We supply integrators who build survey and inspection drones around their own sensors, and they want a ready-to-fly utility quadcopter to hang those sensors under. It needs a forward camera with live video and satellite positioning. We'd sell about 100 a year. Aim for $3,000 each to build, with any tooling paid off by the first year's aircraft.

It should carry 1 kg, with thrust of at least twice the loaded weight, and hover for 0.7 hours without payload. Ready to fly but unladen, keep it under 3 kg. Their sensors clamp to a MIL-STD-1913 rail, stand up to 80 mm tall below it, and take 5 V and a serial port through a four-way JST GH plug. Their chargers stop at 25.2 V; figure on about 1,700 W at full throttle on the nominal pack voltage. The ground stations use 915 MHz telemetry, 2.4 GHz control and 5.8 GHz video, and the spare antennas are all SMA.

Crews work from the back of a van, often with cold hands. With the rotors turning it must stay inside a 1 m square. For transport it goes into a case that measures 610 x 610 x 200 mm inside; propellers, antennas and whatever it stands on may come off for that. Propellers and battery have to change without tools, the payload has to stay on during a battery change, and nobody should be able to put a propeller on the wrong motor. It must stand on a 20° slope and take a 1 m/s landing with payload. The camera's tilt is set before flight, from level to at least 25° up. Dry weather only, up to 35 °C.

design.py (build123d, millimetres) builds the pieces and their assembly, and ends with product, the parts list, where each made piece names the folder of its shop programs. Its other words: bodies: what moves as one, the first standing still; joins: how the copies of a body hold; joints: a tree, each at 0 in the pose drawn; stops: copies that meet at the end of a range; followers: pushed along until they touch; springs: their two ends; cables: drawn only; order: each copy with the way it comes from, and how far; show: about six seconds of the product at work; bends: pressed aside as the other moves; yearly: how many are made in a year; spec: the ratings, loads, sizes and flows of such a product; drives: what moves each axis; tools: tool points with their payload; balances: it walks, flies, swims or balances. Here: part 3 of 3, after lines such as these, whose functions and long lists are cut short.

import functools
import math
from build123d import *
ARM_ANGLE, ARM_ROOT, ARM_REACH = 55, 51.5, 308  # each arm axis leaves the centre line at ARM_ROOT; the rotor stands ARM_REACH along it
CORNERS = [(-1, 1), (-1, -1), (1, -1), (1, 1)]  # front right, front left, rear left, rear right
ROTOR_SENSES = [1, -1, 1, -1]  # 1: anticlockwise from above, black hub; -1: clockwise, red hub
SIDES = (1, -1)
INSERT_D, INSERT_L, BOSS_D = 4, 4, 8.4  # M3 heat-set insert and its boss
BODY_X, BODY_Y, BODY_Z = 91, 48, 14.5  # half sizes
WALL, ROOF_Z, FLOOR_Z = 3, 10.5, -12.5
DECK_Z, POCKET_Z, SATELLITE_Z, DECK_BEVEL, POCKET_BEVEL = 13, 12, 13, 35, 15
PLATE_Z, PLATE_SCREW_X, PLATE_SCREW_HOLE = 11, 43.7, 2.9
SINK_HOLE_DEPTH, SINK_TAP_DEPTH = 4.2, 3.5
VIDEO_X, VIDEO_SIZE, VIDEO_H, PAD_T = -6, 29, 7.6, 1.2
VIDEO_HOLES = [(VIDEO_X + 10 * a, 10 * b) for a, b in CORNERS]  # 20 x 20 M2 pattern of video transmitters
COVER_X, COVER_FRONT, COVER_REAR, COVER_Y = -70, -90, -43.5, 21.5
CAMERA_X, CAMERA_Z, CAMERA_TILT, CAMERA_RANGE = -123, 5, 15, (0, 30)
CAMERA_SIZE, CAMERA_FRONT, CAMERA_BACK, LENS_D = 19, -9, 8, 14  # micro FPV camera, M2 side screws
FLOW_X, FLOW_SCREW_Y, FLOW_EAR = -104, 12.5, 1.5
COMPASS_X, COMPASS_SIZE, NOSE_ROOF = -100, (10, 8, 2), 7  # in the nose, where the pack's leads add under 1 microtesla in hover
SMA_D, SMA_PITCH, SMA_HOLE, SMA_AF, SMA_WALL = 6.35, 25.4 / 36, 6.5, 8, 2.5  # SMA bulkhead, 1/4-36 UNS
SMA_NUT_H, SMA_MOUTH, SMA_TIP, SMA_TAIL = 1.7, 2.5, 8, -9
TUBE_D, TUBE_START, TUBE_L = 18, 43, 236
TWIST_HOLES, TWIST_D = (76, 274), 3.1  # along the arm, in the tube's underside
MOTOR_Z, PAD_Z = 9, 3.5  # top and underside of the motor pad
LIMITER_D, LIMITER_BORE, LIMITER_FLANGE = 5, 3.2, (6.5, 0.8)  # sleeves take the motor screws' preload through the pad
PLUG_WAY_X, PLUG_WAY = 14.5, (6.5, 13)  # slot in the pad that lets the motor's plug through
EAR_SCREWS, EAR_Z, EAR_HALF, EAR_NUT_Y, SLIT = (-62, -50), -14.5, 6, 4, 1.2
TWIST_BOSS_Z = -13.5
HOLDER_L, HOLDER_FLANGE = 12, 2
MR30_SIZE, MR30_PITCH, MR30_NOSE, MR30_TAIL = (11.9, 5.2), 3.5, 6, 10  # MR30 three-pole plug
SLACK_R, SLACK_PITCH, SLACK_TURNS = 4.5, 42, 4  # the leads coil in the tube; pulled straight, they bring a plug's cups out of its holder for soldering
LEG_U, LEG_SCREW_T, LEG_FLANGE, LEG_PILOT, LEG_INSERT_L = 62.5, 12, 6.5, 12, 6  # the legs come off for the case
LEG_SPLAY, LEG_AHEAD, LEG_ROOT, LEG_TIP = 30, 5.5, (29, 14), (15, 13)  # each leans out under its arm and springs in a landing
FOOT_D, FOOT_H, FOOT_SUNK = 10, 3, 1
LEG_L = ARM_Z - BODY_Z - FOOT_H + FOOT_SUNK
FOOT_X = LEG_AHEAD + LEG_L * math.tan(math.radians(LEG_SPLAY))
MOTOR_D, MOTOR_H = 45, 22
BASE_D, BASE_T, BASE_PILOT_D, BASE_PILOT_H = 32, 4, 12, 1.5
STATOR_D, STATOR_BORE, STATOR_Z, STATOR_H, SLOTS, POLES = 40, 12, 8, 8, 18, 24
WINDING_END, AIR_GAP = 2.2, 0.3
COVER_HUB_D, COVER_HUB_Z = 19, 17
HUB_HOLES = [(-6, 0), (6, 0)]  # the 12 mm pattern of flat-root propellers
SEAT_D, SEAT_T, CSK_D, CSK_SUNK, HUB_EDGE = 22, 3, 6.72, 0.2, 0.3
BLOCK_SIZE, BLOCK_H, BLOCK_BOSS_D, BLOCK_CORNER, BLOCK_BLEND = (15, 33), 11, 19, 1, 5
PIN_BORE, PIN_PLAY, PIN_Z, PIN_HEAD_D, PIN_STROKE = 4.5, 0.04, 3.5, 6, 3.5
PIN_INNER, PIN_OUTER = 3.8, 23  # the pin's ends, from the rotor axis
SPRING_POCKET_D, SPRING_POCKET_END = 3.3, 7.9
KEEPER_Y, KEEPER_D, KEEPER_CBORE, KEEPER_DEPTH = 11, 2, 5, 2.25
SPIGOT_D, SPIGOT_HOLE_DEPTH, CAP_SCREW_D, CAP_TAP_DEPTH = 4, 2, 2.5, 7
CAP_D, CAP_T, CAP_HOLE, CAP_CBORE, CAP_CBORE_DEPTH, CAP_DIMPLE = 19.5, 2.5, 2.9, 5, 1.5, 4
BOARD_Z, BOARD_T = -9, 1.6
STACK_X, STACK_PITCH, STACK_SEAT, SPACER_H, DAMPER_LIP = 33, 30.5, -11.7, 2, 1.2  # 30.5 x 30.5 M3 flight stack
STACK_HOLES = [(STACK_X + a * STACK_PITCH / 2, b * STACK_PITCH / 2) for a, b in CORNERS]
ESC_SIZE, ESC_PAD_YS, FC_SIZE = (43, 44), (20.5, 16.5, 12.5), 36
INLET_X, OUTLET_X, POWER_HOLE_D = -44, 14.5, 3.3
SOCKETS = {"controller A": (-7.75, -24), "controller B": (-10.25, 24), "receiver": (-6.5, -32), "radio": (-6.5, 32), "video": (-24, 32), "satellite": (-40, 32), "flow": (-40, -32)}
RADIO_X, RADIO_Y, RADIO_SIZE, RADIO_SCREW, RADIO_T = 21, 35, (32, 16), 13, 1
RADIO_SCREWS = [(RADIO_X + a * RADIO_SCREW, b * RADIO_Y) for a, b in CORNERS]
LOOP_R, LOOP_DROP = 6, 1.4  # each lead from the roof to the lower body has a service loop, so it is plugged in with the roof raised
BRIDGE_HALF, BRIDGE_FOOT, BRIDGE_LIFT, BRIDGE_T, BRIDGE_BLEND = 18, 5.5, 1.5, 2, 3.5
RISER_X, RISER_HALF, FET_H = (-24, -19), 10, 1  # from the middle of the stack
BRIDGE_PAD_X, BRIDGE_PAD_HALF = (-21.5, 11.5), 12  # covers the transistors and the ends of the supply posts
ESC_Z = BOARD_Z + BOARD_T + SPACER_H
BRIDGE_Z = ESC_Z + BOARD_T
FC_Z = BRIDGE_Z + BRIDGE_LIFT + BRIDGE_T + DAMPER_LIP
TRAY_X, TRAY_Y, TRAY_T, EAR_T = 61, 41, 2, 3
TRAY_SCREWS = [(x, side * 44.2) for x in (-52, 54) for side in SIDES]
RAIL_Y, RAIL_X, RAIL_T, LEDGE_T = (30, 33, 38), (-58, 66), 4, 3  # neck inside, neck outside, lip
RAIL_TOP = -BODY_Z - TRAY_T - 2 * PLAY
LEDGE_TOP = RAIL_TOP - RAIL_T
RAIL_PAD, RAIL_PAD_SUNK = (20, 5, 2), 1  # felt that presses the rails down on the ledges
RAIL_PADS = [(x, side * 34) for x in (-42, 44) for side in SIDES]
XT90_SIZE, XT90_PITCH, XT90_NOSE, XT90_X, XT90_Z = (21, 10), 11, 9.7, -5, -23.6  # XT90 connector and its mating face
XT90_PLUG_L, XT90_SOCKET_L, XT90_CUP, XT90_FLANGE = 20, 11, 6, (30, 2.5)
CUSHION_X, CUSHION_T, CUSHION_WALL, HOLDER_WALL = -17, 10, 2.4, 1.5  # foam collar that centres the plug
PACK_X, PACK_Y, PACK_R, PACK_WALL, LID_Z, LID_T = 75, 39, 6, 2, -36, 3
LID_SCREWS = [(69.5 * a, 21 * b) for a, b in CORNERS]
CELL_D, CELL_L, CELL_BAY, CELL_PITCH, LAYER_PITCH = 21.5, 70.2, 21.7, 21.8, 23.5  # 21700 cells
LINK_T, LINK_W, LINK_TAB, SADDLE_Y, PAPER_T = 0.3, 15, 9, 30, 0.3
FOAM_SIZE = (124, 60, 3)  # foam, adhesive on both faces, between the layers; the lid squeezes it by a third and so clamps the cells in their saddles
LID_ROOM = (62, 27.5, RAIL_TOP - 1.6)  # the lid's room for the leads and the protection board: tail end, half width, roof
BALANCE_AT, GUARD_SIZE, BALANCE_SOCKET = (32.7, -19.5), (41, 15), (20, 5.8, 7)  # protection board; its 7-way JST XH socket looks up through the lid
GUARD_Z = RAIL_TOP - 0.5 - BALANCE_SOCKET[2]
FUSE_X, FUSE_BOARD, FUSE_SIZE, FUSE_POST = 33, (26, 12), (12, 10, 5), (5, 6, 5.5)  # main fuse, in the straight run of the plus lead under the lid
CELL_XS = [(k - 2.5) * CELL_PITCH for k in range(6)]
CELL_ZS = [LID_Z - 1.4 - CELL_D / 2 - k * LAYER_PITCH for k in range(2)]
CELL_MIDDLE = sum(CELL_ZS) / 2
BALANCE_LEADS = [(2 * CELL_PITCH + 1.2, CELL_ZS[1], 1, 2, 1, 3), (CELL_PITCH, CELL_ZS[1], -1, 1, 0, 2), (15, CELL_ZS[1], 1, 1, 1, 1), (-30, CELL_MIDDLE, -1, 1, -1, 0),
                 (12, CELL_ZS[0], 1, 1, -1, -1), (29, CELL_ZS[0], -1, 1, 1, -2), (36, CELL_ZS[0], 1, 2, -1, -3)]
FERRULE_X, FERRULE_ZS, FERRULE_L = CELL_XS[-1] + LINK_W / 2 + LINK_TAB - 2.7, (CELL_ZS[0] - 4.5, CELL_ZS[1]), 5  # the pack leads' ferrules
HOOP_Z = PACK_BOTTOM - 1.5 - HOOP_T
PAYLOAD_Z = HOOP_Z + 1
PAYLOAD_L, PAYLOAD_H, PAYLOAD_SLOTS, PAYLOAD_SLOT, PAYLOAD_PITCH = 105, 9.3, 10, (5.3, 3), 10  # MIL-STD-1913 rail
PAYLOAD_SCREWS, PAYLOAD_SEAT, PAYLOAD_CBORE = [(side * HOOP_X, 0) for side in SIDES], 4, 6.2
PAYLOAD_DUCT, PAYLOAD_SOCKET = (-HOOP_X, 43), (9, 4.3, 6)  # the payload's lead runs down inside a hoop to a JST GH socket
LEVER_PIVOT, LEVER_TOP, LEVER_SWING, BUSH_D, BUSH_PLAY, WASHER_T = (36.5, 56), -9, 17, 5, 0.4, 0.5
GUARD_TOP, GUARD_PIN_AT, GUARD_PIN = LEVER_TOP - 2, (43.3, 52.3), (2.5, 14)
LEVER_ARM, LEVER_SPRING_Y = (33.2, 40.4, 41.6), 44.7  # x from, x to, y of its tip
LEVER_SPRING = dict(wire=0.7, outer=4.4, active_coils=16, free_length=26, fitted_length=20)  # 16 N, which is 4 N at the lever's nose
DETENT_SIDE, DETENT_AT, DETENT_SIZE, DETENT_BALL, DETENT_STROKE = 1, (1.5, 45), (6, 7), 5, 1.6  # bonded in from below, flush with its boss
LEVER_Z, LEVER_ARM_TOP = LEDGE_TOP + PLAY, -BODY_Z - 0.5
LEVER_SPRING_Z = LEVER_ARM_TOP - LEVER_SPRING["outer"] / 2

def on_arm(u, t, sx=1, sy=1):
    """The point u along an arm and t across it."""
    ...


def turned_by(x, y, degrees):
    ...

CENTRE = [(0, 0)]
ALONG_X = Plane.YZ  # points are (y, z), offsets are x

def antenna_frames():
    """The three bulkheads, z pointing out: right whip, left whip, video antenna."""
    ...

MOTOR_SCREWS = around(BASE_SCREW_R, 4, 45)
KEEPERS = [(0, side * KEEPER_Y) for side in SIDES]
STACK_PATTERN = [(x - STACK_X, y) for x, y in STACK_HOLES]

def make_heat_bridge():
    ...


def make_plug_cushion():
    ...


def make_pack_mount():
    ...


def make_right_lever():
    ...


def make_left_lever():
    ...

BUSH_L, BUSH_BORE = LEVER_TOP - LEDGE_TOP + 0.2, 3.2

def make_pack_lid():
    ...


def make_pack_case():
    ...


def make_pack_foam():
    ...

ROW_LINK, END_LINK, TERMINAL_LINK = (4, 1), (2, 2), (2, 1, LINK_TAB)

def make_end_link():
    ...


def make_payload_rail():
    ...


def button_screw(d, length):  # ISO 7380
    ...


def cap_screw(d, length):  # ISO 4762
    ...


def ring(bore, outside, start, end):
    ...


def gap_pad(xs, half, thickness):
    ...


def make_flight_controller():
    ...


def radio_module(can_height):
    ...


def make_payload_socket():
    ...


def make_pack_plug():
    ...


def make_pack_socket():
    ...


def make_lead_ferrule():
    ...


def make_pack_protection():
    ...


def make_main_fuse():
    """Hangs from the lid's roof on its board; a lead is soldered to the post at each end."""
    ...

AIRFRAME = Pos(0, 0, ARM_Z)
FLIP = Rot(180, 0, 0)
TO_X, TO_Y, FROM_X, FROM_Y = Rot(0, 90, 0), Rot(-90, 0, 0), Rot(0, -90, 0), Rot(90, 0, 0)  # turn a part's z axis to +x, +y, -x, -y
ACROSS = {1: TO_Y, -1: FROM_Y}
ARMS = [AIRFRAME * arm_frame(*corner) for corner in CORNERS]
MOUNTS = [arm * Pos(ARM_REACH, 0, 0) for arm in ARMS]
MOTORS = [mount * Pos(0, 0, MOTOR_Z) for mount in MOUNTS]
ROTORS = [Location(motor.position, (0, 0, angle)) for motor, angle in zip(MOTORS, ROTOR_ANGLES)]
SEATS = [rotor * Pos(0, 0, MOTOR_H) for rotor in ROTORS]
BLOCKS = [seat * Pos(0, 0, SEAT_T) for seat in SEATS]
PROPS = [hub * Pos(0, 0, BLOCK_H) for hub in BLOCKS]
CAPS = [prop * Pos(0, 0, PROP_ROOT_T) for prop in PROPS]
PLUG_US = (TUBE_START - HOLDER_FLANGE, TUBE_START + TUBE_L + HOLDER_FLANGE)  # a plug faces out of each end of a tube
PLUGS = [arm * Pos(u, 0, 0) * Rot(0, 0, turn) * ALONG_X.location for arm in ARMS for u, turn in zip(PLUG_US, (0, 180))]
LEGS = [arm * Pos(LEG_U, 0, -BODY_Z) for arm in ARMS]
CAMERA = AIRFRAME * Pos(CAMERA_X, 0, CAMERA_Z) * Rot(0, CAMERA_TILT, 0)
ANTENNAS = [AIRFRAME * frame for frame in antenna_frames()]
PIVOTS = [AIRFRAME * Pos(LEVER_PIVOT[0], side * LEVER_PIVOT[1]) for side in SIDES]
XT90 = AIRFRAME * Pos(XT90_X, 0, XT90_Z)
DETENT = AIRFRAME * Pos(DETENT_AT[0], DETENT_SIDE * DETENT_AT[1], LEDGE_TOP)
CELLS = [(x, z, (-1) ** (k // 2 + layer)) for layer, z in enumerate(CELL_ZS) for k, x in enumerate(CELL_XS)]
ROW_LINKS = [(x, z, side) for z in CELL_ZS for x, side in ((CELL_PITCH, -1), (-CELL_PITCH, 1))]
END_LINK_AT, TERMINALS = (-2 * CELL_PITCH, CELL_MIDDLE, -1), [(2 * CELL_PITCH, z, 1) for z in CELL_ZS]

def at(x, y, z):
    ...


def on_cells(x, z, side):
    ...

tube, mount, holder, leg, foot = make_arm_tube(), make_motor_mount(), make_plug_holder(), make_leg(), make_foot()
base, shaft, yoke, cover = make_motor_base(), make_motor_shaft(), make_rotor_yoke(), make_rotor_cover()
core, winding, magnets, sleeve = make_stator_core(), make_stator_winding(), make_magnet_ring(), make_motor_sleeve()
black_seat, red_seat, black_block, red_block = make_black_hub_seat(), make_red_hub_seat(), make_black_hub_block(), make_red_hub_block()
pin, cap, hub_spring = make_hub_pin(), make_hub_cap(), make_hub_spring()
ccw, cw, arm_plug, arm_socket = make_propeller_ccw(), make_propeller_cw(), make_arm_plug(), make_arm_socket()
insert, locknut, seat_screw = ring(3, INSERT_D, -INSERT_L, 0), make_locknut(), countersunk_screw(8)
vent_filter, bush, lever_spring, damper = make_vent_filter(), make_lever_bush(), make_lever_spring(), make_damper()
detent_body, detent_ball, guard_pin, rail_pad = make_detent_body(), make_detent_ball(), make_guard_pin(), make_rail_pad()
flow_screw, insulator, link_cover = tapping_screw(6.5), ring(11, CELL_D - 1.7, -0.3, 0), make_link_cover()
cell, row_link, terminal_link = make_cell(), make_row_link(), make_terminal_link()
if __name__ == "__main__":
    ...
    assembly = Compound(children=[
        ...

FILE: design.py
        at(STACK_X, 0, BRIDGE_Z) * make_heat_bridge(),  # Heat bridge-1
        at(STACK_X, 0, BRIDGE_Z + BRIDGE_LIFT) * gap_pad(BRIDGE_PAD_X, BRIDGE_PAD_HALF, BRIDGE_LIFT - FET_H),  # Bridge pad-1
        at(STACK_X, 0, PLATE_Z) * gap_pad(RISER_X, RISER_HALF, PAD_T),  # Riser pad-1
        at(STACK_X, 0, FC_Z) * make_flight_controller(),  # Flight controller-1
        *[at(x, y, FC_Z) * damper for x, y in STACK_HOLES],  # Stack damper
        *[at(x, y, FC_Z + BOARD_T + DAMPER_LIP) * locknut for x, y in STACK_HOLES],  # Damper nut
        *[at(x, y, STACK_SEAT) * FLIP * button_screw(3, 20) for x, y in STACK_HOLES],  # Stack screw
        at(RADIO_X, RADIO_Y, BOARD_Z) * radio_module(4),  # Telemetry radio-1
        at(RADIO_X, -RADIO_Y, BOARD_Z) * radio_module(2.5),  # Control receiver-1
        *[at(x, y, BOARD_Z) * ring(2, 3, -3, 0) for x, y in RADIO_SCREWS],  # Radio insert
        *[at(x, y, BOARD_Z + RADIO_T) * cap_screw(2, 4) for x, y in RADIO_SCREWS],  # Radio screw
        *[arm * Pos(TUBE_START, 0, 0) * tube for arm in ARMS],  # Arm tube
        *[place * holder for place in PLUGS],  # Plug holder
        *[place * arm_plug for place in PLUGS],  # Arm plug
        *[place * arm_socket for place in PLUGS],  # Arm socket
        *[place * mount for place in MOUNTS],  # Motor mount
        *[place * Pos(x, EAR_HALF, EAR_Z) * TO_Y * button_screw(3, 16) for place in MOUNTS for x in EAR_SCREWS],  # Sleeve screw
        *[place * Pos(x, -EAR_NUT_Y, EAR_Z) * FROM_Y * locknut for place in MOUNTS for x in EAR_SCREWS],  # Sleeve nut
        *[arm * Pos(TWIST_HOLES[1], 0, TWIST_BOSS_Z) * FLIP * insert for arm in ARMS],  # Mount insert
        *[arm * Pos(TWIST_HOLES[1], 0, TWIST_BOSS_Z) * FLIP * button_screw(3, 6) for arm in ARMS],  # Mount screw
        *[place * base for place in MOTORS],  # Motor base
        *[place * Pos(x, y, PAD_Z) * sleeve for place in MOUNTS for x, y in MOTOR_SCREWS],  # Motor sleeve
        *[place * Pos(x, y, PAD_Z - LIMITER_FLANGE[1]) * FLIP * cap_screw(3, 10) for place in MOUNTS for x, y in MOTOR_SCREWS],  # Motor screw
        *[place * core for place in MOTORS],  # Stator core
        *[place * winding for place in MOTORS],  # Stator winding
        *[place * shaft for place in ROTORS],  # Motor shaft

        *[place * cover for place in ROTORS],  # Rotor cover
        *[place * yoke for place in ROTORS],  # Rotor yoke
        *[place * magnets for place in ROTORS],  # Magnet ring
        *[place * black_seat for place in SEATS[0::2]],  # Black hub seat
        *[place * red_seat for place in SEATS[1::2]],  # Red hub seat
        *[place * Pos(x, y, SEAT_T - CSK_SUNK) * seat_screw for place in SEATS for x, y in HUB_HOLES],  # Seat screw
        *[place * black_block for place in BLOCKS[0::2]],  # Black hub block
        *[place * red_block for place in BLOCKS[1::2]],  # Red hub block
        *[place * Pos(0, side * PIN_INNER, PIN_Z) * ACROSS[side] * pin for place in BLOCKS for side in SIDES],  # Hub pin
        *[place * Pos(0, -SPRING_POCKET_END, PIN_Z) * TO_Y * hub_spring for place in BLOCKS],  # Hub spring
        *[place * Pos(x, y, BLOCK_H - KEEPER_DEPTH) * cap_screw(2, 4) for place in BLOCKS for x, y in KEEPERS],  # Pin keeper
        *[place * ccw for place in PROPS[0::2]],  # Propeller CCW
        *[place * cw for place in PROPS[1::2]],  # Propeller CW
        *[place * cap for place in CAPS[0::2]],  # Black hub cap
        *[place * cap for place in CAPS[1::2]],  # Red hub cap
        *[place * Pos(x, y, CAP_T - CAP_CBORE_DEPTH) * cap_screw(2.5, 10) for place in CAPS for x, y in HUB_HOLES],  # Cap screw
        *[place * Rot(0, -LEG_SPLAY, 0) * leg for place in LEGS],  # Leg
        *[place * Pos(0, side * LEG_SCREW_T, 0) * FLIP * ring(3, INSERT_D, -LEG_INSERT_L, 0) for place in LEGS for side in SIDES],  # Leg insert
        *[place * Pos(0, side * LEG_SCREW_T, -LEG_FLANGE) * FLIP * button_screw(3, 12) for place in LEGS for side in SIDES],  # Leg screw
        *[place * Pos(FOOT_X, 0, FOOT_SUNK - LEG_L) * foot for place in LEGS],  # Foot
        AIRFRAME * make_pack_mount(),  # Pack mount-1
        *[at(x, y, -BODY_Z) * FLIP * insert for x, y in TRAY_SCREWS],  # Pack mount insert
        *[at(x, y, -BODY_Z - EAR_T) * FLIP * button_screw(3, 8) for x, y in TRAY_SCREWS],  # Pack mount screw
        XT90 * make_pack_plug(),  # Pack plug-1
        at(CUSHION_X, 0, XT90_Z) * ALONG_X.location * make_plug_cushion(),  # Plug cushion-1
        *[at(x, y, -BODY_Z - TRAY_T + RAIL_PAD_SUNK - RAIL_PAD[2]) * rail_pad for x, y in RAIL_PADS],  # Rail pad
        DETENT * detent_body,  # Detent body-1
        DETENT * detent_ball,  # Detent ball-1
        *[at(GUARD_PIN_AT[0], side * GUARD_PIN_AT[1], GUARD_TOP - GUARD_PIN[1]) * guard_pin for side in SIDES],  # Guard pin
        PIVOTS[0] * make_right_lever(),  # Right lever-1
        PIVOTS[1] * make_left_lever(),  # Left lever-1
        *[place * Pos(0, 0, LEDGE_TOP) * insert for place in PIVOTS],  # Lever insert
        *[place * Pos(0, 0, LEDGE_TOP) * bush for place in PIVOTS],  # Lever bush
        *[place * Pos(0, 0, LEDGE_TOP + BUSH_L) * ring(3.2, 7, 0, WASHER_T) for place in PIVOTS],  # Lever washer
        *[place * Pos(0, 0, LEDGE_TOP + BUSH_L + WASHER_T) * button_screw(3, 16) for place in PIVOTS],  # Lever screw
        *[at(LEVER_ARM[0], side * LEVER_SPRING_Y, LEVER_SPRING_Z) * FROM_X * lever_spring for side in SIDES],  # Lever spring
        AIRFRAME * make_pack_case(),  # Pack case-1
        AIRFRAME * make_pack_lid(),  # Pack lid-1
        *[at(x, y, LID_Z) * insert for x, y in LID_SCREWS],  # Lid insert
        *[at(x, y, LID_Z + LID_T) * button_screw(3, 8) for x, y in LID_SCREWS],  # Lid screw
        XT90 * make_pack_socket(),  # Pack socket-1
        *[at(x, 0, z) * ACROSS[side] * cell for x, z, side in CELLS],  # Cell
        *[on_cells(*place) * insulator for place in CELLS],  # Cell insulator
        *[on_cells(*place) * row_link for place in ROW_LINKS],  # Row link
        on_cells(*END_LINK_AT) * make_end_link(),  # End link-1
        *[on_cells(*place) * terminal_link for place in TERMINALS],  # Terminal link
        *[at(0, side * (CELL_L / 2 + LINK_T + PAPER_T / 2) + PAPER_T / 2, CELL_MIDDLE) * FROM_Y * link_cover for side in SIDES],  # Link cover
        *[at(FERRULE_X, CELL_L / 2, z) * FROM_Y * make_lead_ferrule() for z in FERRULE_ZS],  # Lead ferrule
        at(0, 0, CELL_MIDDLE - FOAM_SIZE[2] / 2) * make_pack_foam(),  # Pack foam-1
        at(*BALANCE_AT, GUARD_Z) * make_pack_protection(),  # Pack protection-1
        at(FUSE_X, XT90_PITCH / 2, LID_ROOM[2]) * make_main_fuse(),  # Main fuse-1
        at(0, 0, PAYLOAD_Z) * make_payload_rail(),  # Payload rail-1
        *[at(x, y, PAYLOAD_Z) * FLIP * insert for x, y in PAYLOAD_SCREWS],  # Rail insert
        *[at(x, y, PAYLOAD_Z - PAYLOAD_SEAT) * FLIP * button_screw(3, 8) for x, y in PAYLOAD_SCREWS],  # Rail screw
        at(*PAYLOAD_DUCT, HOOP_Z) * make_payload_socket(),  # Payload socket-1
    ])


# ---------------------------------------------------------------- the product
X, Y, Z = Vector(1, 0, 0), Vector(0, 1, 0), Vector(0, 0, 1)
COLOURS = {1: "Black", -1: "Red"}
ROTOR_NAMES = ["front right", "front left", "rear left", "rear right"]
SIDE_NAMES = {1: "right", -1: "left"}
LEVERS = {1: "Right lever-1", -1: "Left lever-1"}


def point(place, *p):
    return [round(v, 3) for v in (place * Pos(*p)).position]


def way(place, direction):
    return [round(v, 5) for v in (place * Pos(*direction)).position - place.position]


def copies(name, count, group=0):
    """The names of one group of a piece's copies."""
    return [f"{name}-{group * count + k + 1}" for k in range(count)]


def coloured(piece, k):
    return f"{COLOURS[ROTOR_SENSES[k]]} hub {piece}-{k // 2 + 1}"


def blades(k):
    return f"Propeller {'CCW' if ROTOR_SENSES[k] > 0 else 'CW'}-{k // 2 + 1}"


def made(folder, material, finish, **more):
    return {"folder": folder, "material": material, "finish": finish, **more}


def printed(folder):
    return made(folder, "PA12", "#26282c plastic")


def bought(name, material, finish, grams, **more):
    return {"bought": name, "material": material, "finish": finish, "grams": grams, **more}


def fastener(size, finish="stainless steel"):
    return {"bought": size, "finish": finish}


def thread(d, pitch, start, end, male=False):
    return {"male": male, "d": d, "pitch": pitch, "from": start, "to": end}


def tapped(points, d, pitch, z0, z1):
    return [thread(d, pitch, [x, y, z0], [x, y, z1]) for x, y in points]


MOTOR = "brushless outrunner motor 4008, 380 KV, 25.2 V 20 A, balanced, with leads"
PROPELLER = "carbon-epoxy propeller 15 x 5 inch, balanced, flat root with 12 mm holes"
PLUNGER = "smooth ball plunger 6 x 7, stainless, 7 to 13 N"
VIDEO_ANTENNA = "circular video antenna 5.8 GHz on a flexible stem, SMA"
M3_INSERT, BLACK_OXIDE = {"bought": "INSERT M3x4"}, "blackened stainless steel"
# Screws in metal threads and inserts take medium threadlocker; the nuts lock themselves.
# The clamp screws take 0.12 N m on top of their locknuts' running torque, which is 200 N and 12 MPa under each head: the nylon bears that, and the shells spring across their seam.
# The motor screws take 1.1 N m, which seats their sleeves on the motor.
# The damper nuts are set to squeeze the dampers by 15%. Heat paste lies between sink and plate.
pieces = {
    "Lower body": printed("lower_body"),
    "Upper body": printed("upper_body"),
    "Satellite cover": printed("satellite_cover"),
    "Camera housing": printed("camera_housing"),
    "Camera hood": printed("camera_hood"),
    "Antenna bracket": printed("antenna_bracket"),
    "Motor mount": printed("motor_mount"),
    "Plug holder": printed("plug_holder"),
    "Leg": printed("leg"),
    "Pack mount": printed("pack_mount"),
    "Right lever": printed("right_lever"),
    "Left lever": printed("left_lever"),
    "Pack case": printed("pack_case"),
    "Pack lid": printed("pack_lid"),
    "Vent filter": made("vent_filter", "foam", "#0c0c0d foam"),
    "Pack foam": made("pack_foam", "foam", "#0c0c0d foam"),
    "Top plate": made("top_plate", "aluminium 5052-H32", "#8d9cb0 anodised"),
    "Heat sink": made("heat_sink", "aluminium 6063-T6", "black anodised", threads=tapped(VIDEO_HOLES, 2, 0.4, 0, SINK_TAP_DEPTH)),
    "Heat bridge": made("heat_bridge", "aluminium 6061-T6", "aluminium", threads=tapped(STACK_PATTERN, 3, 0.5, BRIDGE_LIFT + BRIDGE_T, 0)),
    "Motor sleeve": made("motor_sleeve", "aluminium 6061-T6", "aluminium"),
    "Plug cushion": made("plug_cushion", "foam", "#0c0c0d foam"),
    "Rail pad": made("rail_pad", "felt", "black felt"),
    "Link cover": made("link_cover", "card", "#5d7f6b card"),  # fish paper
    "Hub pin": made("hub_pin", "stainless steel 420", "stainless steel"),
    "Hub spring": made("hub_spring", "stainless steel 304", "stainless steel"),
    "Lever bush": made("lever_bush", "brass C360", "brass"),
    "Lever spring": made("lever_spring", "stainless steel 304", "stainless steel"),
    "Row link": made("row_link", "copper", "copper"),
    "End link": made("end_link", "copper", "copper"),
    "Terminal link": made("terminal_link", "copper", "copper"),
    "Payload rail": made("payload_rail", "aluminium 6061-T6", "black anodised"),
    "Power board": made("power_board", "FR4", "green"),
    "Arm tube": bought("roll-wrapped carbon-epoxy tube 18 x 15, 110 GPa along it, cut to 236 and drilled", "carbon fibre", "#111214 plastic", 28),
    "Propeller CCW": bought(f"{PROPELLER}, anticlockwise", "carbon fibre", "#111214 plastic", 26),
    "Propeller CW": bought(f"{PROPELLER}, clockwise", "carbon fibre", "#111214 plastic", 26),
    "Motor base": bought(MOTOR, "aluminium", "black anodised", 11, threads=tapped(MOTOR_SCREWS, 3, 0.5, 0, BASE_T)),
    "Stator core": bought(MOTOR, "laminated silicon steel", "dark grey paint", 38),
    "Stator winding": bought(MOTOR, "copper", "copper", 28),
    "Motor shaft": bought(MOTOR, "stainless steel 420", "stainless steel", 3),
    "Rotor cover": bought(MOTOR, "aluminium", "aluminium", 8, threads=tapped(HUB_HOLES, 3, 0.5, MOTOR_H, COVER_HUB_Z)),
    "Rotor yoke": bought(MOTOR, "steel", "black paint", 16),
    "Magnet ring": bought(MOTOR, "neodymium magnets", "nickel", 9),
    "Speed controller": bought("four-channel brushless speed controller 25.2 V, 45 A a channel, 30.5 mm stack", "glass-epoxy board", "#1b1d22 plastic", 16),
    "Flight controller": bought("flight controller 5 V 1 W with gyros, accelerometers and barometer, 30.5 mm stack", "glass-epoxy board", "#1f3f8f plastic", 9),
    "Stack damper": bought("silicone damping grommet M3 for a 4 mm board hole", "silicone", "#d9602a rubber", 0.1),
    "Stack spacer": bought("round spacer M3 x 2, bore 3.2, outside 6, nylon", "pa6", "natural white nylon", 0.05),
    "Supply post": bought("solder post 3.1 x 6.3, tinned copper, 90 A", "copper", "tin", 0.4),
    "Bridge pad": bought("insulating thermal pad 33 x 24 x 0.7, 6 W/mK, squeezed to 0.5", "silicone", "#7f9fc4 rubber", 1),
    "Riser pad": bought("thermal pad 20 x 5 x 1.5, 6 W/mK, squeezed to 1.2", "silicone", "#7f9fc4 rubber", 0.3),
    "Video transmitter": bought("video transmitter 5.8 GHz, 12 V 6 W, 20 mm pattern", "aluminium", "grey anodised", 14),
    "Thermal pad": bought("thermal pad 27 x 15 x 1.5, 6 W/mK, squeezed to 1.2", "silicone", "#7f9fc4 rubber", 1),
    "Telemetry radio": bought("telemetry radio module 915 MHz, 5 V 2 W", "glass-epoxy board", "#1d5a3a plastic", 6),
    "Control receiver": bought("control receiver module 2.4 GHz with band filter, 5 V 0.5 W", "glass-epoxy board", "#1d5a3a plastic", 4),
    "Satellite module": bought("satellite receiver with patch antenna, 5 V 0.3 W", "ceramic on glass-epoxy board", "#c9b99a plastic", 9),
    "Compass": bought("three-axis compass module, 5 V 0.01 W", "glass-epoxy board", "#1d5a3a plastic", 0.4),
    "Flow sensor": bought("optical flow and range sensor, 5 V 0.2 W", "ABS", "black plastic", 3),
    "Camera": bought("micro FPV camera 19 x 19, 12 V 1.5 W", "aluminium", "black anodised", 12,
                     threads=[thread(2, 0.4, [0, side * CAMERA_SIZE / 2, 0], [0, side * (CAMERA_SIZE / 2 - 4.5), 0]) for side in SIDES]),
    "Antenna jack": bought("SMA bulkhead jack on a coaxial lead", "brass", "gold", 2.5, threads=[thread(SMA_D, SMA_PITCH, [0, 0, SMA_TIP], [0, 0, -SMA_WALL], True)]),
    "Jack nut": bought("SMA panel nut 1/4-36", "brass", "gold", 0.3, threads=tapped(CENTRE, SMA_D, SMA_PITCH, 0, SMA_NUT_H)),
    "Whip antenna": bought("whip antenna 915 MHz, SMA", "TPU", "black rubber", 12, threads=tapped(CENTRE, SMA_D, SMA_PITCH, SMA_MOUTH, SMA_TIP)),
    "Control whip": bought("whip antenna 2.4 GHz, SMA", "TPU", "black rubber", 12, threads=tapped(CENTRE, SMA_D, SMA_PITCH, SMA_MOUTH, SMA_TIP)),
    "Video antenna plug": bought(VIDEO_ANTENNA, "brass", "gold", 3, threads=tapped(CENTRE, SMA_D, SMA_PITCH, SMA_MOUTH, SMA_TIP)),
    "Video antenna": bought(VIDEO_ANTENNA, "PC", "black plastic", 13),
    "Arm plug": bought("MR30 three-pole connector 30 A, plug", "PA6", "yellow plastic", 1.2),
    "Arm socket": bought("MR30 three-pole connector 30 A, socket", "PA6", "yellow plastic", 1.2),
    "Pack plug": bought("XT90 connector 90 A, flanged plug", "PA6", "yellow plastic", 7),
    "Pack socket": bought("XT90 anti-spark connector 90 A, socket", "PA6", "yellow plastic", 8),
    "Cell": bought("lithium-ion cell 21700, 3.6 V 5 Ah, 45 A", "nickel-plated steel", "#3f9f6f plastic", 70),
    "Cell insulator": bought("self-adhesive fish-paper ring 19.8 x 11", "fish paper", "#5d7f6b card", 0.08),
    "Payload socket": bought("JST GH socket, 4-way, on its lead", "PA6", "white plastic", 0.3),
    "Lead ferrule": bought("flanged solder ferrule for 12 AWG wire, tinned copper", "copper", "tin", 0.4),
    "Pack protection": bought("6S balance protection board with tap fuses, thermistor and JST XH socket", "glass-epoxy board", "#1d5a3a plastic", 4),
    "Main fuse": bought("main fuse 100 A 32 V, breaks 1,000 A, on a board with two solder posts for 12 AWG leads", "glass-epoxy board", "#1d5a3a plastic", 6),
    "Detent body": bought(PLUNGER, "stainless steel 303", "stainless steel", 0.6),
    "Detent ball": bought(PLUNGER, "stainless steel 420", "stainless steel", 0.5),
    "Guard pin": fastener("ISO2338 2.5x14"),
    "Foot": {"bought": "FOOT 10x3"},
    "Clamp screw": fastener("ISO7380 M3x30"),
    "Sleeve screw": fastener("ISO7380 M3x16", BLACK_OXIDE),
    "Stack screw": fastener("ISO7380 M3x20"),
    "Damper nut": fastener("ISO10511 M3"),
    "Lever screw": fastener("ISO7380 M3x16"),
    "Lever washer": fastener("ISO7089 M3", BLACK_OXIDE),
    **{f"{name} screw": fastener("ISO7380 M3x8") for name in ("Root", "Cover", "Nose", "Pack mount", "Lid", "Rail")},
    "Leg screw": fastener("ISO7380 M3x12"),
    "Leg insert": {"bought": "INSERT M3x6"},
    **{f"{name} screw": fastener("ISO7380 M3x6", BLACK_OXIDE) for name in ("Tail", "Mount")},
    "Board screw": fastener("ISO7380 M3x5"),
    "Plate screw": fastener("ISO7380 M2.5x6"),
    "Motor screw": fastener("ISO4762 M3x10"),
    "Cap screw": fastener("ISO4762 M2.5x10"),
    "Video screw": fastener("ISO4762 M2x12"),
    "Tilt screw": fastener("ISO4762 M2x8", BLACK_OXIDE),
    "Pin keeper": fastener("ISO4762 M2x4", BLACK_OXIDE),
    "Seat screw": fastener("ISO10642 M3x8"),
    "Flow screw": fastener("TAPPING 2.2x6.5"),
    "Radio screw": fastener("ISO4762 M2x4"),
    "Radio insert": {"bought": "INSERT M2x3"},
    "Tilt washer": bought("light wave spring washer 2.2 x 5, free height 0.9, 20 N at 0.5", "stainless spring steel 301", "stainless steel", 0.02, flexible=True),
    "Clamp nut": fastener("ISO10511 M3"),
    "Sleeve nut": fastener("ISO10511 M3"),
    "Plate insert": {"bought": "INSERT M2.5x4"},
    **{f"{name} insert": M3_INSERT for name in ("Root", "Cover", "Nose", "Tail", "Board", "Mount", "Pack mount", "Lever", "Lid", "Rail")},
}
for colour, finish in (("Black", "black anodised"), ("Red", "#c8343c anodised")):
    pieces[f"{colour} hub seat"] = made(f"{colour.lower()}_hub_seat", "aluminium 6061-T6", finish)
    pieces[f"{colour} hub block"] = made(f"{colour.lower()}_hub_block", "aluminium 6061-T6", finish,
                                         threads=tapped(HUB_HOLES, CAP_SCREW_D, 0.45, BLOCK_H, BLOCK_H - CAP_TAP_DEPTH) + tapped(KEEPERS, KEEPER_D, 0.4, BLOCK_H - KEEPER_DEPTH, PIN_Z + PIN_BORE / 2))
    pieces[f"{colour} hub cap"] = made("hub_cap", "aluminium 6061-T6", finish)

LINKS = [*copies("Row link", 4), "End link-1", *copies("Terminal link", 2)]
bodies = {
    "frame": ["Lower body-1"],
    "camera": ["Camera hood-1", "Camera-1", *copies("Tilt screw", 2)],
    "pack": ["Pack case-1", "Pack lid-1", "Pack socket-1", "Pack protection-1", "Main fuse-1", "Pack foam-1", *copies("Cell", 12), *LINKS, *copies("Link cover", 2),
             *copies("Cell insulator", 12), *copies("Lead ferrule", 2), *copies("Lid insert", 4), *copies("Lid screw", 4)],
}
# the inserts are knurled and melted in with a hot tip, not pressed cold
joins = [[name, host, "press"] for kind, count, host in (
    ("Root", 4, "Lower body-1"), ("Board", 2, "Lower body-1"), ("Leg", 8, "Lower body-1"), ("Pack mount", 4, "Lower body-1"), ("Cover", 4, "Upper body-1"), ("Tail", 2, "Upper body-1"),
    ("Radio", 4, "Lower body-1"), ("Plate", 1, "Upper body-1"), ("Nose", 2, "Camera housing-1"), ("Lever", 2, "Pack mount-1"), ("Lid", 4, "Pack case-1"), ("Rail", 2, "Pack mount-1")) for name in copies(f"{kind} insert", count)]
joins += [[name, "Pack mount-1", "glue"] for name in (*copies("Guard pin", 2), "Detent body-1")]
# filters, felt, paper, compass and satellite module sit on adhesive tape, and the thermal pads stick by their own tack
joins += [[name, "Upper body-1", "glue"] for name in (*copies("Vent filter", 2), "Satellite module-1")]
joins += [[name, "Pack mount-1", "glue"] for name in (*copies("Rail pad", 4), "Payload socket-1")]
joins += [["Thermal pad-1", "Video transmitter-1", "glue"], ["Bridge pad-1", "Heat bridge-1", "glue"], ["Riser pad-1", "Heat bridge-1", "glue"], ["Compass-1", "Camera housing-1", "glue"],
          ["Plug cushion-1", "Pack plug-1", "glue"], ["Pack socket-1", "Pack lid-1", "glue"], ["Pack protection-1", "Pack lid-1", "glue"], ["Main fuse-1", "Pack lid-1", "glue"]]
joins += [[name, host, "solder"] for name in copies("Supply post", 2) for host in ("Power board-1", "Speed controller-1")]
joins += [[name, host, "glue"] for name, host in zip(copies("Cell insulator", 12), copies("Cell", 12))]
joins += [["Pack foam-1", name, "glue"] for name in copies("Cell", 12)]
joins += [[name, host, "solder"] for name, host in zip(copies("Lead ferrule", 2), copies("Terminal link", 2))]
# the links are laser spot-welded to the cells
for link, (lx, lz, side), (columns, rows, *_) in zip(LINKS, [*ROW_LINKS, END_LINK_AT, *TERMINALS], [ROW_LINK] * 4 + [END_LINK] + [TERMINAL_LINK] * 2):
    joins += [[link, f"Cell-{n + 1}", "weld"] for n, (x, z, _) in enumerate(CELLS) if abs(x - lx) < columns * CELL_PITCH / 2 and abs(z - lz) < rows * LAYER_PITCH / 2]
    joins.append([f"Link cover-{SIDES.index(side) + 1}", link, "glue"])

joints = [{"name": "camera tilt", "type": "hinge", "on": "frame", "moves": "camera", "at": point(CAMERA, 0, 0, 0), "axis": Y,
           "range": [angle - CAMERA_TILT for angle in CAMERA_RANGE], "holds_by": ["Camera hood-1", "Camera housing-1"]}]
stops = [{"joint": "camera tilt", "at": angle - CAMERA_TILT, "between": ["Camera hood-1", "Camera housing-1"]} for angle in CAMERA_RANGE]
springs, drives, followers = [], [], []
for n, side in enumerate(SIDES):
    lever = f"{SIDE_NAMES[side]} lever"
    bodies[lever] = [LEVERS[side]]
    joints.append({"name": lever, "type": "hinge", "on": "frame", "moves": lever, "at": point(PIVOTS[n], 0, 0, (LEVER_Z + LEVER_TOP) / 2), "axis": -side * Z, "range": [0, LEVER_SWING]})
    if side == DETENT_SIDE:
        detent, ball = f"{SIDE_NAMES[side]} detent", "Detent ball-1"
        bodies[detent] = [ball]
        joints[-1]["holds_by"] = [ball, LEVERS[side]]
        joints.append({"name": detent, "type": "slide", "on": "frame", "moves": detent, "at": point(DETENT, 0, 0, -1), "axis": -Z, "range": [0, DETENT_STROKE]})
        followers.append({"joint": detent, "between": [ball, LEVERS[side]], "toward": -1})
    stops += [{"joint": lever, "at": 0, "between": [LEVERS[side], "Lower body-1"]}, {"joint": lever, "at": LEVER_SWING, "between": [LEVERS[side], "Pack mount-1"]}]
    springs.append({"copy": f"Lever spring-{n + 1}", "from": ["frame", point(AIRFRAME, LEVER_ARM[0] - LEVER_SPRING["fitted_length"], side * LEVER_SPRING_Y, LEVER_SPRING_Z)],
                    "to": [lever, point(AIRFRAME, LEVER_ARM[0], side * LEVER_SPRING_Y, LEVER_SPRING_Z)]})
# both levers catch the pack, as both pins catch each hub; holds_by names one of each pair
joints.append({"name": "pack slide", "type": "slide", "on": "frame", "moves": "pack", "at": point(AIRFRAME, 0, 0, RAIL_TOP - RAIL_T / 2), "axis": X, "range": [0, 125], "comes_out": True,
               "after": {"right lever": LEVER_SWING, "left lever": LEVER_SWING}, "holds_by": ["Right lever-1", "Pack lid-1"]})
stops.append({"joint": "pack slide", "at": 0, "between": ["Pack lid-1", "Pack mount-1"]})

for k, name in enumerate(ROTOR_NAMES):
    n, rotor, prop = k + 1, f"{name} rotor", f"{name} propeller"
    pins, keepers = copies("Hub pin", 2, k), copies("Pin keeper", 2, k)
    bodies[rotor] = [f"Motor shaft-{n}", f"Rotor cover-{n}", f"Rotor yoke-{n}", f"Magnet ring-{n}", coloured("seat", k), *copies("Seat screw", 2, k)]
    bodies[prop] = [blades(k), coloured("block", k), coloured("cap", k), *keepers, *copies("Cap screw", 2, k)]
    joints.append({"name": rotor, "type": "hinge", "on": "frame", "moves": rotor, "at": point(MOTORS[k], 0, 0, STATOR_Z), "axis": Z})
    joints.append({"name": prop, "type": "slide", "on": rotor, "moves": prop, "at": point(BLOCKS[k], 0, 0, PIN_Z), "axis": Z, "range": [0, 12], "comes_out": True,
                   "after": {f"{name} pin {j}": PIN_STROKE for j in (1, 2)}, "holds_by": [pins[0], coloured("seat", k)]})
    stops.append({"joint": prop, "at": 0, "between": [coloured("block", k), coloured("seat", k)]})
    for j, side in enumerate(SIDES):
        pin_body = f"{name} pin {j + 1}"
        bodies[pin_body] = [pins[j]]
        joints.append({"name": pin_body, "type": "slide", "on": prop, "moves": pin_body, "at": point(BLOCKS[k], 0, side * KEEPER_Y, PIN_Z), "axis": way(BLOCKS[k], -side * Y), "range": [0, PIN_STROKE]})
        stops += [{"joint": pin_body, "at": 0, "between": [pins[j], coloured("seat", k)]}, {"joint": pin_body, "at": PIN_STROKE, "between": [pins[j], keepers[j]]}]
    springs.append({"copy": f"Hub spring-{n}", "from": [f"{name} pin 2", point(BLOCKS[k], 0, -SPRING_POCKET_END, PIN_Z)], "to": [f"{name} pin 1", point(BLOCKS[k], 0, SPRING_POCKET_END, PIN_Z)]})
    # 380 KV is 0.025 N m an ampere: 10 A all day, 20 A at full throttle and 7,000 rpm
    drives.append({"joint": rotor, "by": [f"Stator core-{n}", f"Magnet ring-{n}"], "rated": 0.25, "peak": 0.5, "speed": 7000 * 6, "brake": False})
    joins += [[f"Arm tube-{n}", host, "clamp"] for host in ("Lower body-1", "Upper body-1", f"Motor mount-{n}")]
    joins += [[f"Foot-{n}", f"Leg-{n}", "glue"], [f"Mount insert-{n}", f"Motor mount-{n}", "press"]]
    for holder_name, plug_name, socket_name in zip(*(copies(kind, 2, k) for kind in ("Plug holder", "Arm plug", "Arm socket"))):
        # the socket is plugged in and pulls out by hand
        joins += [[holder_name, f"Arm tube-{n}", "glue"], [plug_name, holder_name, "glue"], [socket_name, plug_name, "press"]]


# ---------------------------------------------------------------- order of assembly
def put(names, source=None, travel=None, **more):
    step = {"put": [names] if isinstance(names, str) else names, **more}
    return step if source is None else {**step, "from": list(source), "travel": travel}


def group(name, *steps):
    return {"group": name, "steps": list(steps)}


def arm_steps(k):
    """The tube with its leads, the arm round it, and the arm into the body."""
    n, arm = k + 1, ARMS[k]
    inward, outward = Vector(way(arm, -X)), Vector(way(arm, X))
    holders, plugs, sockets = (copies(kind, 2, k) for kind in ("Plug holder", "Arm plug", "Arm socket"))
    motor = [f"{part}-{n}" for part in ("Motor base", "Stator core", "Stator winding", "Motor shaft", "Rotor cover", "Rotor yoke", "Magnet ring")]
    return [
        # the leads are soldered to both plugs outside the tube, and their slack is pushed in with them
        group(f"tube {n}", put(f"Arm tube-{n}"), put(holders[0], inward, 20), put(holders[1], outward, 20), put(plugs[0], inward, 20), put(plugs[1], outward, 20)),
        group(f"arm {n}", put(f"Motor mount-{n}"), put(f"Mount insert-{n}", -Z, 15), put(f"@tube {n}", inward, 50), put(f"Mount screw-{n}", -Z, 15),
              put(copies("Sleeve nut", 2, k), way(arm, -Y), 20), put(copies("Sleeve screw", 2, k), way(arm, Y), 30),
              put(copies("Motor sleeve", 4, k), -Z, 25), put(motor, Z, 20), put(copies("Motor screw", 4, k), -Z, 30), put(sockets[1], path=[7 * outward, -20 * Z]),
              put(coloured("seat", k), Z, 10), put(copies("Seat screw", 2, k), Z, 20)),
        put(f"@arm {n}", Z, 30), put(f"Root screw-{n}", -Z, 12), put(sockets[0], path=[8 * inward, 20 * Z])]


def propeller_group(k):
    """Propeller and hub are built and balanced on the bench."""
    pins, hub = copies("Hub pin", 2, k), BLOCKS[k]
    return group(f"propeller {k + 1}", put(coloured("block", k)), put(f"Hub spring-{k + 1}", way(hub, Y), 30), put(pins[0], way(hub, Y), 15), put(pins[1], way(hub, -Y), 15),
                 put(copies("Pin keeper", 2, k), Z, 12), put(blades(k), Z, 15), put(coloured("cap", k), Z, 12), put(copies("Cap screw", 2, k), Z, 15))


FOUR = range(4)
order = [
    put("Lower body-1"), put(copies("Board insert", 2) + copies("Radio insert", 4), Z, 20), put(copies("Root insert", 4) + copies("Leg insert", 8) + copies("Pack mount insert", 4), -Z, 10),
    group("camera", put("Camera hood-1"), put("Camera-1", way(CAMERA, X), 35)),
    group("nose", put("Camera housing-1"), put(copies("Nose insert", 2), X, 12), put("Compass-1", path=[-4 * Z, 20 * X]), put("Flow sensor-1", -Z, 10), put(copies("Flow screw", 2), -Z, 15),
          put("@camera", -X + 0.5 * Z, 40), put("Tilt washer-1", Y, 10), put("Tilt washer-2", -Y, 10), put("Tilt screw-1", Y, 15), put("Tilt screw-2", -Y, 15)),
    put("@nose", -X, 15), put(copies("Nose screw", 2), X, 12),
    # the posts and the pack plug's leads are soldered on the bench, from both faces; the plug then hangs through the floor's port until the mount takes it
    group("power unit", put("Power board-1"), put(copies("Stack spacer", 4), Z, 10), put("Speed controller-1", Z, 10), put(copies("Supply post", 2), Z, 12)),
    put("@power unit", Z, 25), put(copies("Board screw", 2), Z, 20),
    group("heat bridge", put("Heat bridge-1"), put("Bridge pad-1", -Z, 5), put("Riser pad-1", Z, 5)),
    put("@heat bridge", Z, 15), put(copies("Stack screw", 4), -Z, 25),
    group("flight controller", put("Flight controller-1"), put(copies("Stack damper", 4), Z, 10)),
    put("@flight controller", Z, 15), put(copies("Damper nut", 4), Z, 15),
    put(["Telemetry radio-1", "Control receiver-1"], Z, 20), put(copies("Radio screw", 4), Z, 20),
    *[step for k in FOUR for step in arm_steps(k)],
    group("cooler", put("Top plate-1"), put("Heat sink-1", Z, 10), put("Thermal pad-1", -Z, 10), put("Video transmitter-1", -Z, 10), put(copies("Video screw", 4), -Z, 20)),
    group("tail", put("Antenna bracket-1"), *[step for n, place in enumerate(ANTENNAS) for step in (put(f"Antenna jack-{n + 1}", way(place, -Z), 30), put(f"Jack nut-{n + 1}", way(place, Z), 15))]),
    group("roof", put("Upper body-1"), put([*copies("Cover insert", 4), "Plate insert-1"], Z, 12), put(copies("Tail insert", 2), X, 15), put(copies("Vent filter", 2), -Z, 15),
          put("@cooler", Z, 20), put("Plate screw-1", Z, 12), put("Satellite module-1", Z, 10), put("Satellite cover-1", Z, 15), put(copies("Cover screw", 4), Z, 20),
          put("@tail", Z, 20), put(copies("Tail screw", 2), X, 12)),
    # the pack mount goes on while the body is open: the payload's lead comes up through the floor and is plugged into the flight controller
    group("pack plug", put("Pack plug-1"), put("Plug cushion-1", X, 20)),
    group("pack mount", put("Pack mount-1"), put(copies("Lever insert", 2) + copies("Guard pin", 2), Z, 20), put([*copies("Rail insert", 2), "Payload socket-1"], -Z, 10),
          put(copies("Rail pad", 4)[0::2], path=[-2 * Z, -20 * Y]), put(copies("Rail pad", 4)[1::2], path=[-2 * Z, 20 * Y]), put("@pack plug", Z, 20), put(copies("Lever spring", 2), Z, 10)),
    put("@pack mount", -Z, 15), put(copies("Pack mount screw", 4), -Z, 20),
    put("@roof", Z, 30), put(copies("Clamp nut", 16), -Z, 10), put(copies("Clamp screw", 16), Z, 40),
    put("Payload rail-1", -Z, 10), put(copies("Rail screw", 2), -Z, 15),
    put(LEVERS[1], Y, 30), put(LEVERS[-1], -Y, 30), put(copies("Lever bush", 2), Z, 40), put(copies("Lever washer", 2), Z, 30), put(copies("Lever screw", 2), Z, 45),
    put(["Detent body-1", "Detent ball-1"], -Z, 12),
    put(copies("Leg", 4), -Z, 10), put(copies("Leg screw", 8), -Z, 12), put(copies("Foot", 4), -Z, 5),
    group("cells", put("Pack foam-1"), *[put(name, Z if n < 6 else -Z, 25) for n, name in enumerate(copies("Cell", 12))],
          *[put([f"Cell insulator-{n + 1}" for n, (*_, end) in enumerate(CELLS) if end == side], side * Y, 5) for side in SIDES],
          put([LINKS[n] for n in (0, 2, 4)], -Y, 10), put([LINKS[n] for n in (1, 3, 5, 6)], Y, 10), put(copies("Lead ferrule", 2), X, 15), put("Link cover-1", Y, 5), put("Link cover-2", -Y, 5)),
    group("pack lid", put("Pack lid-1"), put("Pack socket-1", -X, 25), put(["Pack protection-1", "Main fuse-1"], -Z, 25)),
    # the lid's leads are soldered to the links while the cells' flanks are still open, so lid and cells go into the case together
    group("wired cells", put("@cells"), put("@pack lid", Z, 10)),
    group("pack", put("Pack case-1"), put(copies("Lid insert", 4), Z, 10), put("@wired cells", Z, 50), put(copies("Lid screw", 4), Z, 25)),
    put(["Video antenna plug-1", "Video antenna-1"], way(ANTENNAS[2], Z), 15), put("Whip antenna-1", way(ANTENNAS[0], Z), 15), put("Control whip-1", way(ANTENNAS[1], Z), 15),
    # each propeller is latched on with both its pins pressed
    *[propeller_group(k) for k in FOUR], put([f"@propeller {k + 1}" for k in FOUR], Z, 12),
    # the pack makes the aircraft live, so it goes in last; its rails swing the sprung levers out of their way
    put("@pack", X, 200),
]


# ---------------------------------------------------------------- cables
def cable(d, finish, *stations, body="frame", place=AIRFRAME):
    """Stations are (point, direction), or (point, direction, body)."""
    return {"d": d, "finish": finish, "through": [[s[2] if len(s) > 2 else body, point(place, *s[0]), way(place, Vector(s[1]).normalized())] for s in stations]}


def bend(corner, come, go, radius):
    """The stations of a quarter circle that rounds a corner."""
    corner = Vector(corner)
    return [(corner - come * radius, come), (corner + (go - come) * radius * (1 - math.sqrt(0.5)), come + go), (corner + go * radius, go)]


def helix(centre, axis, spoke, pitch, turns):
    """The stations of a helix, a quarter turn apart. It starts at centre + spoke, turns right-handed about the axis and moves along it by its pitch."""
    spokes = [spoke.rotate(Axis((0, 0, 0), axis), 90 * k) for k in range(4 * turns + 1)]
    return [(centre + out + axis * pitch * k / 4, axis.cross(out) + axis * pitch / (2 * math.pi)) for k, out in enumerate(spokes)]


def service_loop(start, heading, hand):
    """One level turn, to the left (1) or right (-1), that ends under its start."""
    spoke = Vector(heading).normalized().cross(hand * Z) * LOOP_R
    return helix(Vector(start) - spoke, hand * Z, spoke, -hand * LOOP_DROP, 1)


def socket(name):
    return (*SOCKETS[name], BOARD_Z + BOARD_T), Z

def motor_leads(k):
    """Three phases, 18 AWG: from the winding down through base and pad to the tube's outer plug, along the tube to its inner one, and from there to the speed controller."""
    (sx, sy), (inner, outer), leads = CORNERS[k], PLUG_US, []
    drop, cups = ARM_REACH + PLUG_WAY_X - 0.5, HOLDER_L + 3
    inward, pad_z = Vector(way(ARMS[k], -X)), ESC_Z + BOARD_T + 1.2
    for lane in (-1, 0, 1):
        close, t = 2.4 * lane, MR30_PITCH * lane
        leads.append(cable(2.2, "black rubber", ((drop, close, MOTOR_Z + STATOR_Z - WINDING_END), -Z), *bend((drop, close, 0), -Z, -X, 7), ((outer + MR30_TAIL, t, 0), -X), place=ARMS[k]))
        slack = helix((inner + outer + SLACK_TURNS * SLACK_PITCH) / 2 * X, -X, SLACK_R * Z.rotate(Axis.X, -120 * lane), SLACK_PITCH, SLACK_TURNS)
        leads.append(cable(2.2, "black rubber", ((outer - cups, t, 0), -X), *slack, ((inner + cups, t, 0), -X), place=ARMS[k]))
    for lane, pad in zip((1, 0, -1), ESC_PAD_YS):
        start = ((*on_arm(inner - MR30_TAIL, sx * sy * lane * MR30_PITCH, sx, sy), 0), inward)
        run = [((-52, sy * pad, 0), X), ((0, sy * pad, 0), X)] if sx < 0 else []
        leads.append(cable(2.2, "black rubber", start, *run, ((STACK_X + sx * ESC_SIZE[0] / 2, sy * pad, pad_z), X if sx < 0 else (1 - lane) / 4 * inward - X)))
    return leads


def balance_lead(x, z, side, valley, lane, pin):
    """From a link through its paper and up the outside of that, then across under the lid to the protection board."""
    link, way_x, level = CELL_L / 2 + LINK_T, valley * CELL_PITCH + 1.2 * lane, LID_Z - 0.7
    flank, straight = side * (link + PAPER_T + 0.6), abs(way_x - x) < 0.1
    leave = Z if straight else math.copysign(1, way_x - x) * X
    start = [((x, side * (link + 0.3), z), leave + 0.3 * side * Y), (Vector(x, flank, z) + 2.5 * leave, leave), *([] if straight else bend((way_x, flank, z), leave, Z, 3))]
    across = [((way_x, BALANCE_AT[1] + 14, level - 1), -Y)] if side > 0 else []
    if side < 0 and lane < 1:  # these stay low, and pass under their neighbour
        across = [((way_x, 5 - SADDLE_Y, level), Y)]
    return cable(1, "white rubber", *start, *bend((way_x, flank, level), Z, -side * Y, 3.2), ((way_x, side * (SADDLE_Y - 2.5), level), -side * Y), *across,
                 ((BALANCE_AT[0] + 4 * pin, BALANCE_AT[1], GUARD_Z - BOARD_T), Z), body="pack")


def coax(n, *stations):
    tail = antenna_frames()[n]
    return cable(1.2, "grey rubber", (point(tail, 0, 0, SMA_TAIL), way(tail, -Z)), *stations)


# Rails:  pack 21.6 V (25.2 V full), 12 A in hover and 80 A at most, of the cells' 90: cells > links > 12 AWG leads, the plus one through the main fuse > XT90 >
#         12 AWG leads > power board (shunts) > supply posts > speed controller. Only a short melts the fuse.
#         5 V, 3 A, from the power board: flight controller and through it the payload socket, both radios, satellite module and through it the compass, flow sensor.
#         12 V, 3 A, from the power board: video transmitter, and through it the camera. Its lead alone has a three-way JST GH plug; the 5 V leads have four ways or more.
# Motors: each has one channel of the speed controller (45 A for 20 A drawn) and three 18 AWG leads with an MR30 plug at each end of the tube; they have no brakes or encoders.
# Signals: the flight controller drives the speed controller by an 8-way lead; two more take its serial ports and the current and voltage signals to the power board,
#         whose keyed sockets serve each module, and one takes a serial port to the payload. Three coaxial leads run to the tail: 915 MHz, 2.4 GHz and 5.8 GHz.
# Stop:   there is no button; disarming is a radio command, and drawing the pack cuts every rail. The flight controller warns, then lands, on the pack's voltage and the charge drawn.
#         The pack is charged off the aircraft, through its XT90; the charger watches each pair of cells through the fused taps of the balance socket, which the thermistor opens when hot.
# Each signal lead has several cores and a plug at either end; it is drawn as one cord
FC_SOCKET_Z, VIDEO_Z, RADIO_Z = FC_Z + BOARD_T + 1.5, PLATE_Z - 4.5, BOARD_Z + RADIO_T + 1.5
PACK_LEAD_BEND = (XT90_Z - FERRULE_ZS[0]) / 2
cables = [lead for k in FOUR for lead in motor_leads(k)]
for side, finish in ((1, "red rubber"), (-1, "black rubber")):
    y = side * XT90_PITCH / 2
    cables += [
        cable(4.2, finish, *bend((INLET_X, y, XT90_Z), -X, Z, XT90_X - XT90_PLUG_L - XT90_CUP - INLET_X), ((INLET_X, y, BOARD_Z), Z)),
        cable(4.2, finish, ((FERRULE_X, CELL_L / 2 - FERRULE_L, FERRULE_ZS[side < 0]), -Y), *bend((FERRULE_X, y, FERRULE_ZS[side < 0]), -Y, Z, PACK_LEAD_BEND)[:2],
              *bend((FERRULE_X, y, XT90_Z), Z, -X, PACK_LEAD_BEND), ((FUSE_X + FUSE_BOARD[0] / 2 if side > 0 else XT90_X + XT90_SOCKET_L + XT90_CUP, y, XT90_Z), -X), body="pack"),
        cable(1.2, "white rubber", socket("controller B" if side > 0 else "controller A"), ((-2, side * 24.5, 3), X), ((21, side * 25, FC_SOCKET_Z), X),
              ((STACK_X - 6, side * FC_SIZE / 2, FC_SOCKET_Z), -side * Y)),
        cable(1.2, "white rubber", socket("radio" if side > 0 else "receiver"), ((-0.5, side * 32, -1), X), ((RADIO_X - 9, side * (RADIO_Y - 3.5), RADIO_Z), X)),
        coax(side < 0, ((70, side * 9, 6.5), (-1, side * 0.9, 0)), *service_loop((53, side * 28, 5), (-1, side * 0.7, 0), -side), ((RADIO_X + 9, side * (RADIO_Y - 3.5), RADIO_Z), -X))]
cables.append(cable(4.2, "red rubber", ((FUSE_X - FUSE_BOARD[0] / 2, XT90_PITCH / 2, XT90_Z), -X), ((XT90_X + XT90_SOCKET_L + XT90_CUP, XT90_PITCH / 2, XT90_Z), -X), body="pack"))  # from the main fuse
cables += [balance_lead(*lead) for lead in BALANCE_LEADS]
cables.append(cable(1, "black rubber", ((CELL_XS[4], -13, GUARD_Z - BOARD_T), -Z), ((CELL_XS[4], -13, CELL_ZS[0] + CELL_D / 2), -Z), body="pack"))  # thermistor
cables += [
    coax(2, ((70, 3, 7.3), (-1, 0.6, 0)), ((54, 18, 7.3), (-1, 0.8, 0)), ((40, 22, 7.3), -X), *bend((VIDEO_X + 5, 22, VIDEO_Z), -X, -Y, 6), ((VIDEO_X + 5, VIDEO_SIZE / 2, VIDEO_Z), -Y)),
    cable(1.2, "white rubber", ((STACK_X + 6, FC_SIZE / 2, FC_SOCKET_Z), Y), *bend((STACK_X + 6, 41, FC_SOCKET_Z), Y, -X, 7), *bend((PAYLOAD_DUCT[0], 41, FC_SOCKET_Z), -X, -Z, 7),
          ((*PAYLOAD_DUCT, FLOOR_Z + 1), -Z), ((*PAYLOAD_DUCT, -BODY_Z - 5), -Z), ((*PAYLOAD_DUCT, HOOP_Z + PAYLOAD_SOCKET[2]), -Z)),
    cable(1.2, "white rubber", ((COVER_X + 2, -2.5, SATELLITE_Z), -Z), *bend((COVER_X + 2, -2.5, 2 + LOOP_DROP), -Z, -X, 6), *service_loop((-80, -2.5, 2 + LOOP_DROP), -X, 1),
          *bend((COMPASS_X, -2.5, 2), -X, Z, 3.7), ((COMPASS_X, -2.5, NOSE_ROOF - 1), Z)),
    cable(1.2, "white rubber", ((STACK_X - 4.5, -ESC_SIZE[1] / 2, ESC_Z + BOARD_T + 1.5), -Y), ((STACK_X + 1, -27.8, 0.5), X), ((STACK_X + 6, -FC_SIZE / 2, FC_SOCKET_Z), Y)),
    cable(1.2, "white rubber", socket("video"), *service_loop((-20, 26, 5.5), (1, -1, 0), 1), ((VIDEO_X - 5, VIDEO_SIZE / 2, VIDEO_Z), -Y)),
    cable(1.2, "white rubber", socket("satellite"), *service_loop((-43, 24, 5), (-0.6, -1, 0), -1), ((-58, 4, 5), (-1, -0.8, 0)), ((COVER_X + 4, 0, SATELLITE_Z), Z)),
    cable(1.2, "white rubber", socket("flow"), ((-43, -24, 4), (-0.6, 1, 0)), ((-62, -5, 3), (-1, 0.4, 0)), ((-BODY_X + 6, -2, -2), -X), ((-BODY_X - 4, -2, -2), -X), ((FLOW_X + 1, -2, -BODY_Z), -Z)),
    cable(1.2, "white rubber", ((VIDEO_X - VIDEO_SIZE / 2, -10, VIDEO_Z), -X), *service_loop((-45, -1, VIDEO_Z), (-1, 0.3, 0), 1), ((-BODY_X + 6, 2, 0.5), -X), ((-BODY_X - 8, 2, 0.5), -X),
          ((CAMERA_X + CAMERA_BACK * math.cos(math.radians(CAMERA_TILT)) - 0.5, 2, CAMERA_Z - 4), turned_by(-1, 0, -CAMERA_TILT)[0] * X + math.sin(math.radians(CAMERA_TILT)) * Z, "camera")),
]


def spinning(turns):
    return {f"{name} rotor": 360 * turns * sense for name, sense in zip(ROTOR_NAMES, ROTOR_SENSES)}


product = {
    "name": "Genesis Bravo 3 quadcopter",
    "yearly": 100,
    "pieces": pieces,
    "bodies": bodies,
    "joins": joins,
    "joints": joints,
    "stops": stops,
    "springs": springs,
    "followers": followers,
    "bends": [[name, "Pack lid-1"] for name in copies("Rail pad", 4)],
    "drives": drives,
    "tools": [{"on": "Payload rail-1", "at": point(AIRFRAME, 0, 0, PAYLOAD_Z - PAYLOAD_H), "payload_kg": 1}],
    "balances": True,
    "cables": cables,
    "order": order,
    "show": [{"move": {"camera tilt": -15}, "seconds": 0.7}, {"move": {"camera tilt": 15}, "seconds": 0.8}, {"move": spinning(1), "seconds": 1.3},
             {"move": spinning(9), "seconds": 3.2, "steady": True}],
    "spec": {"grams": 2500, "volts": 25.2, "watts": 1700, "run_hours": 0.7,
             "loads": [{"on": f"Motor mount-{k + 1}", "newtons": 22, "way": Z, "at": point(MOTORS[k], 0, 0, 0)} for k in FOUR]
             + [{"on": "Payload rail-1", "newtons": 25, "way": -Z, "at": point(AIRFRAME, 0, 0, PAYLOAD_Z - PAYLOAD_H)}]},  # 1 kg at full thrust
}
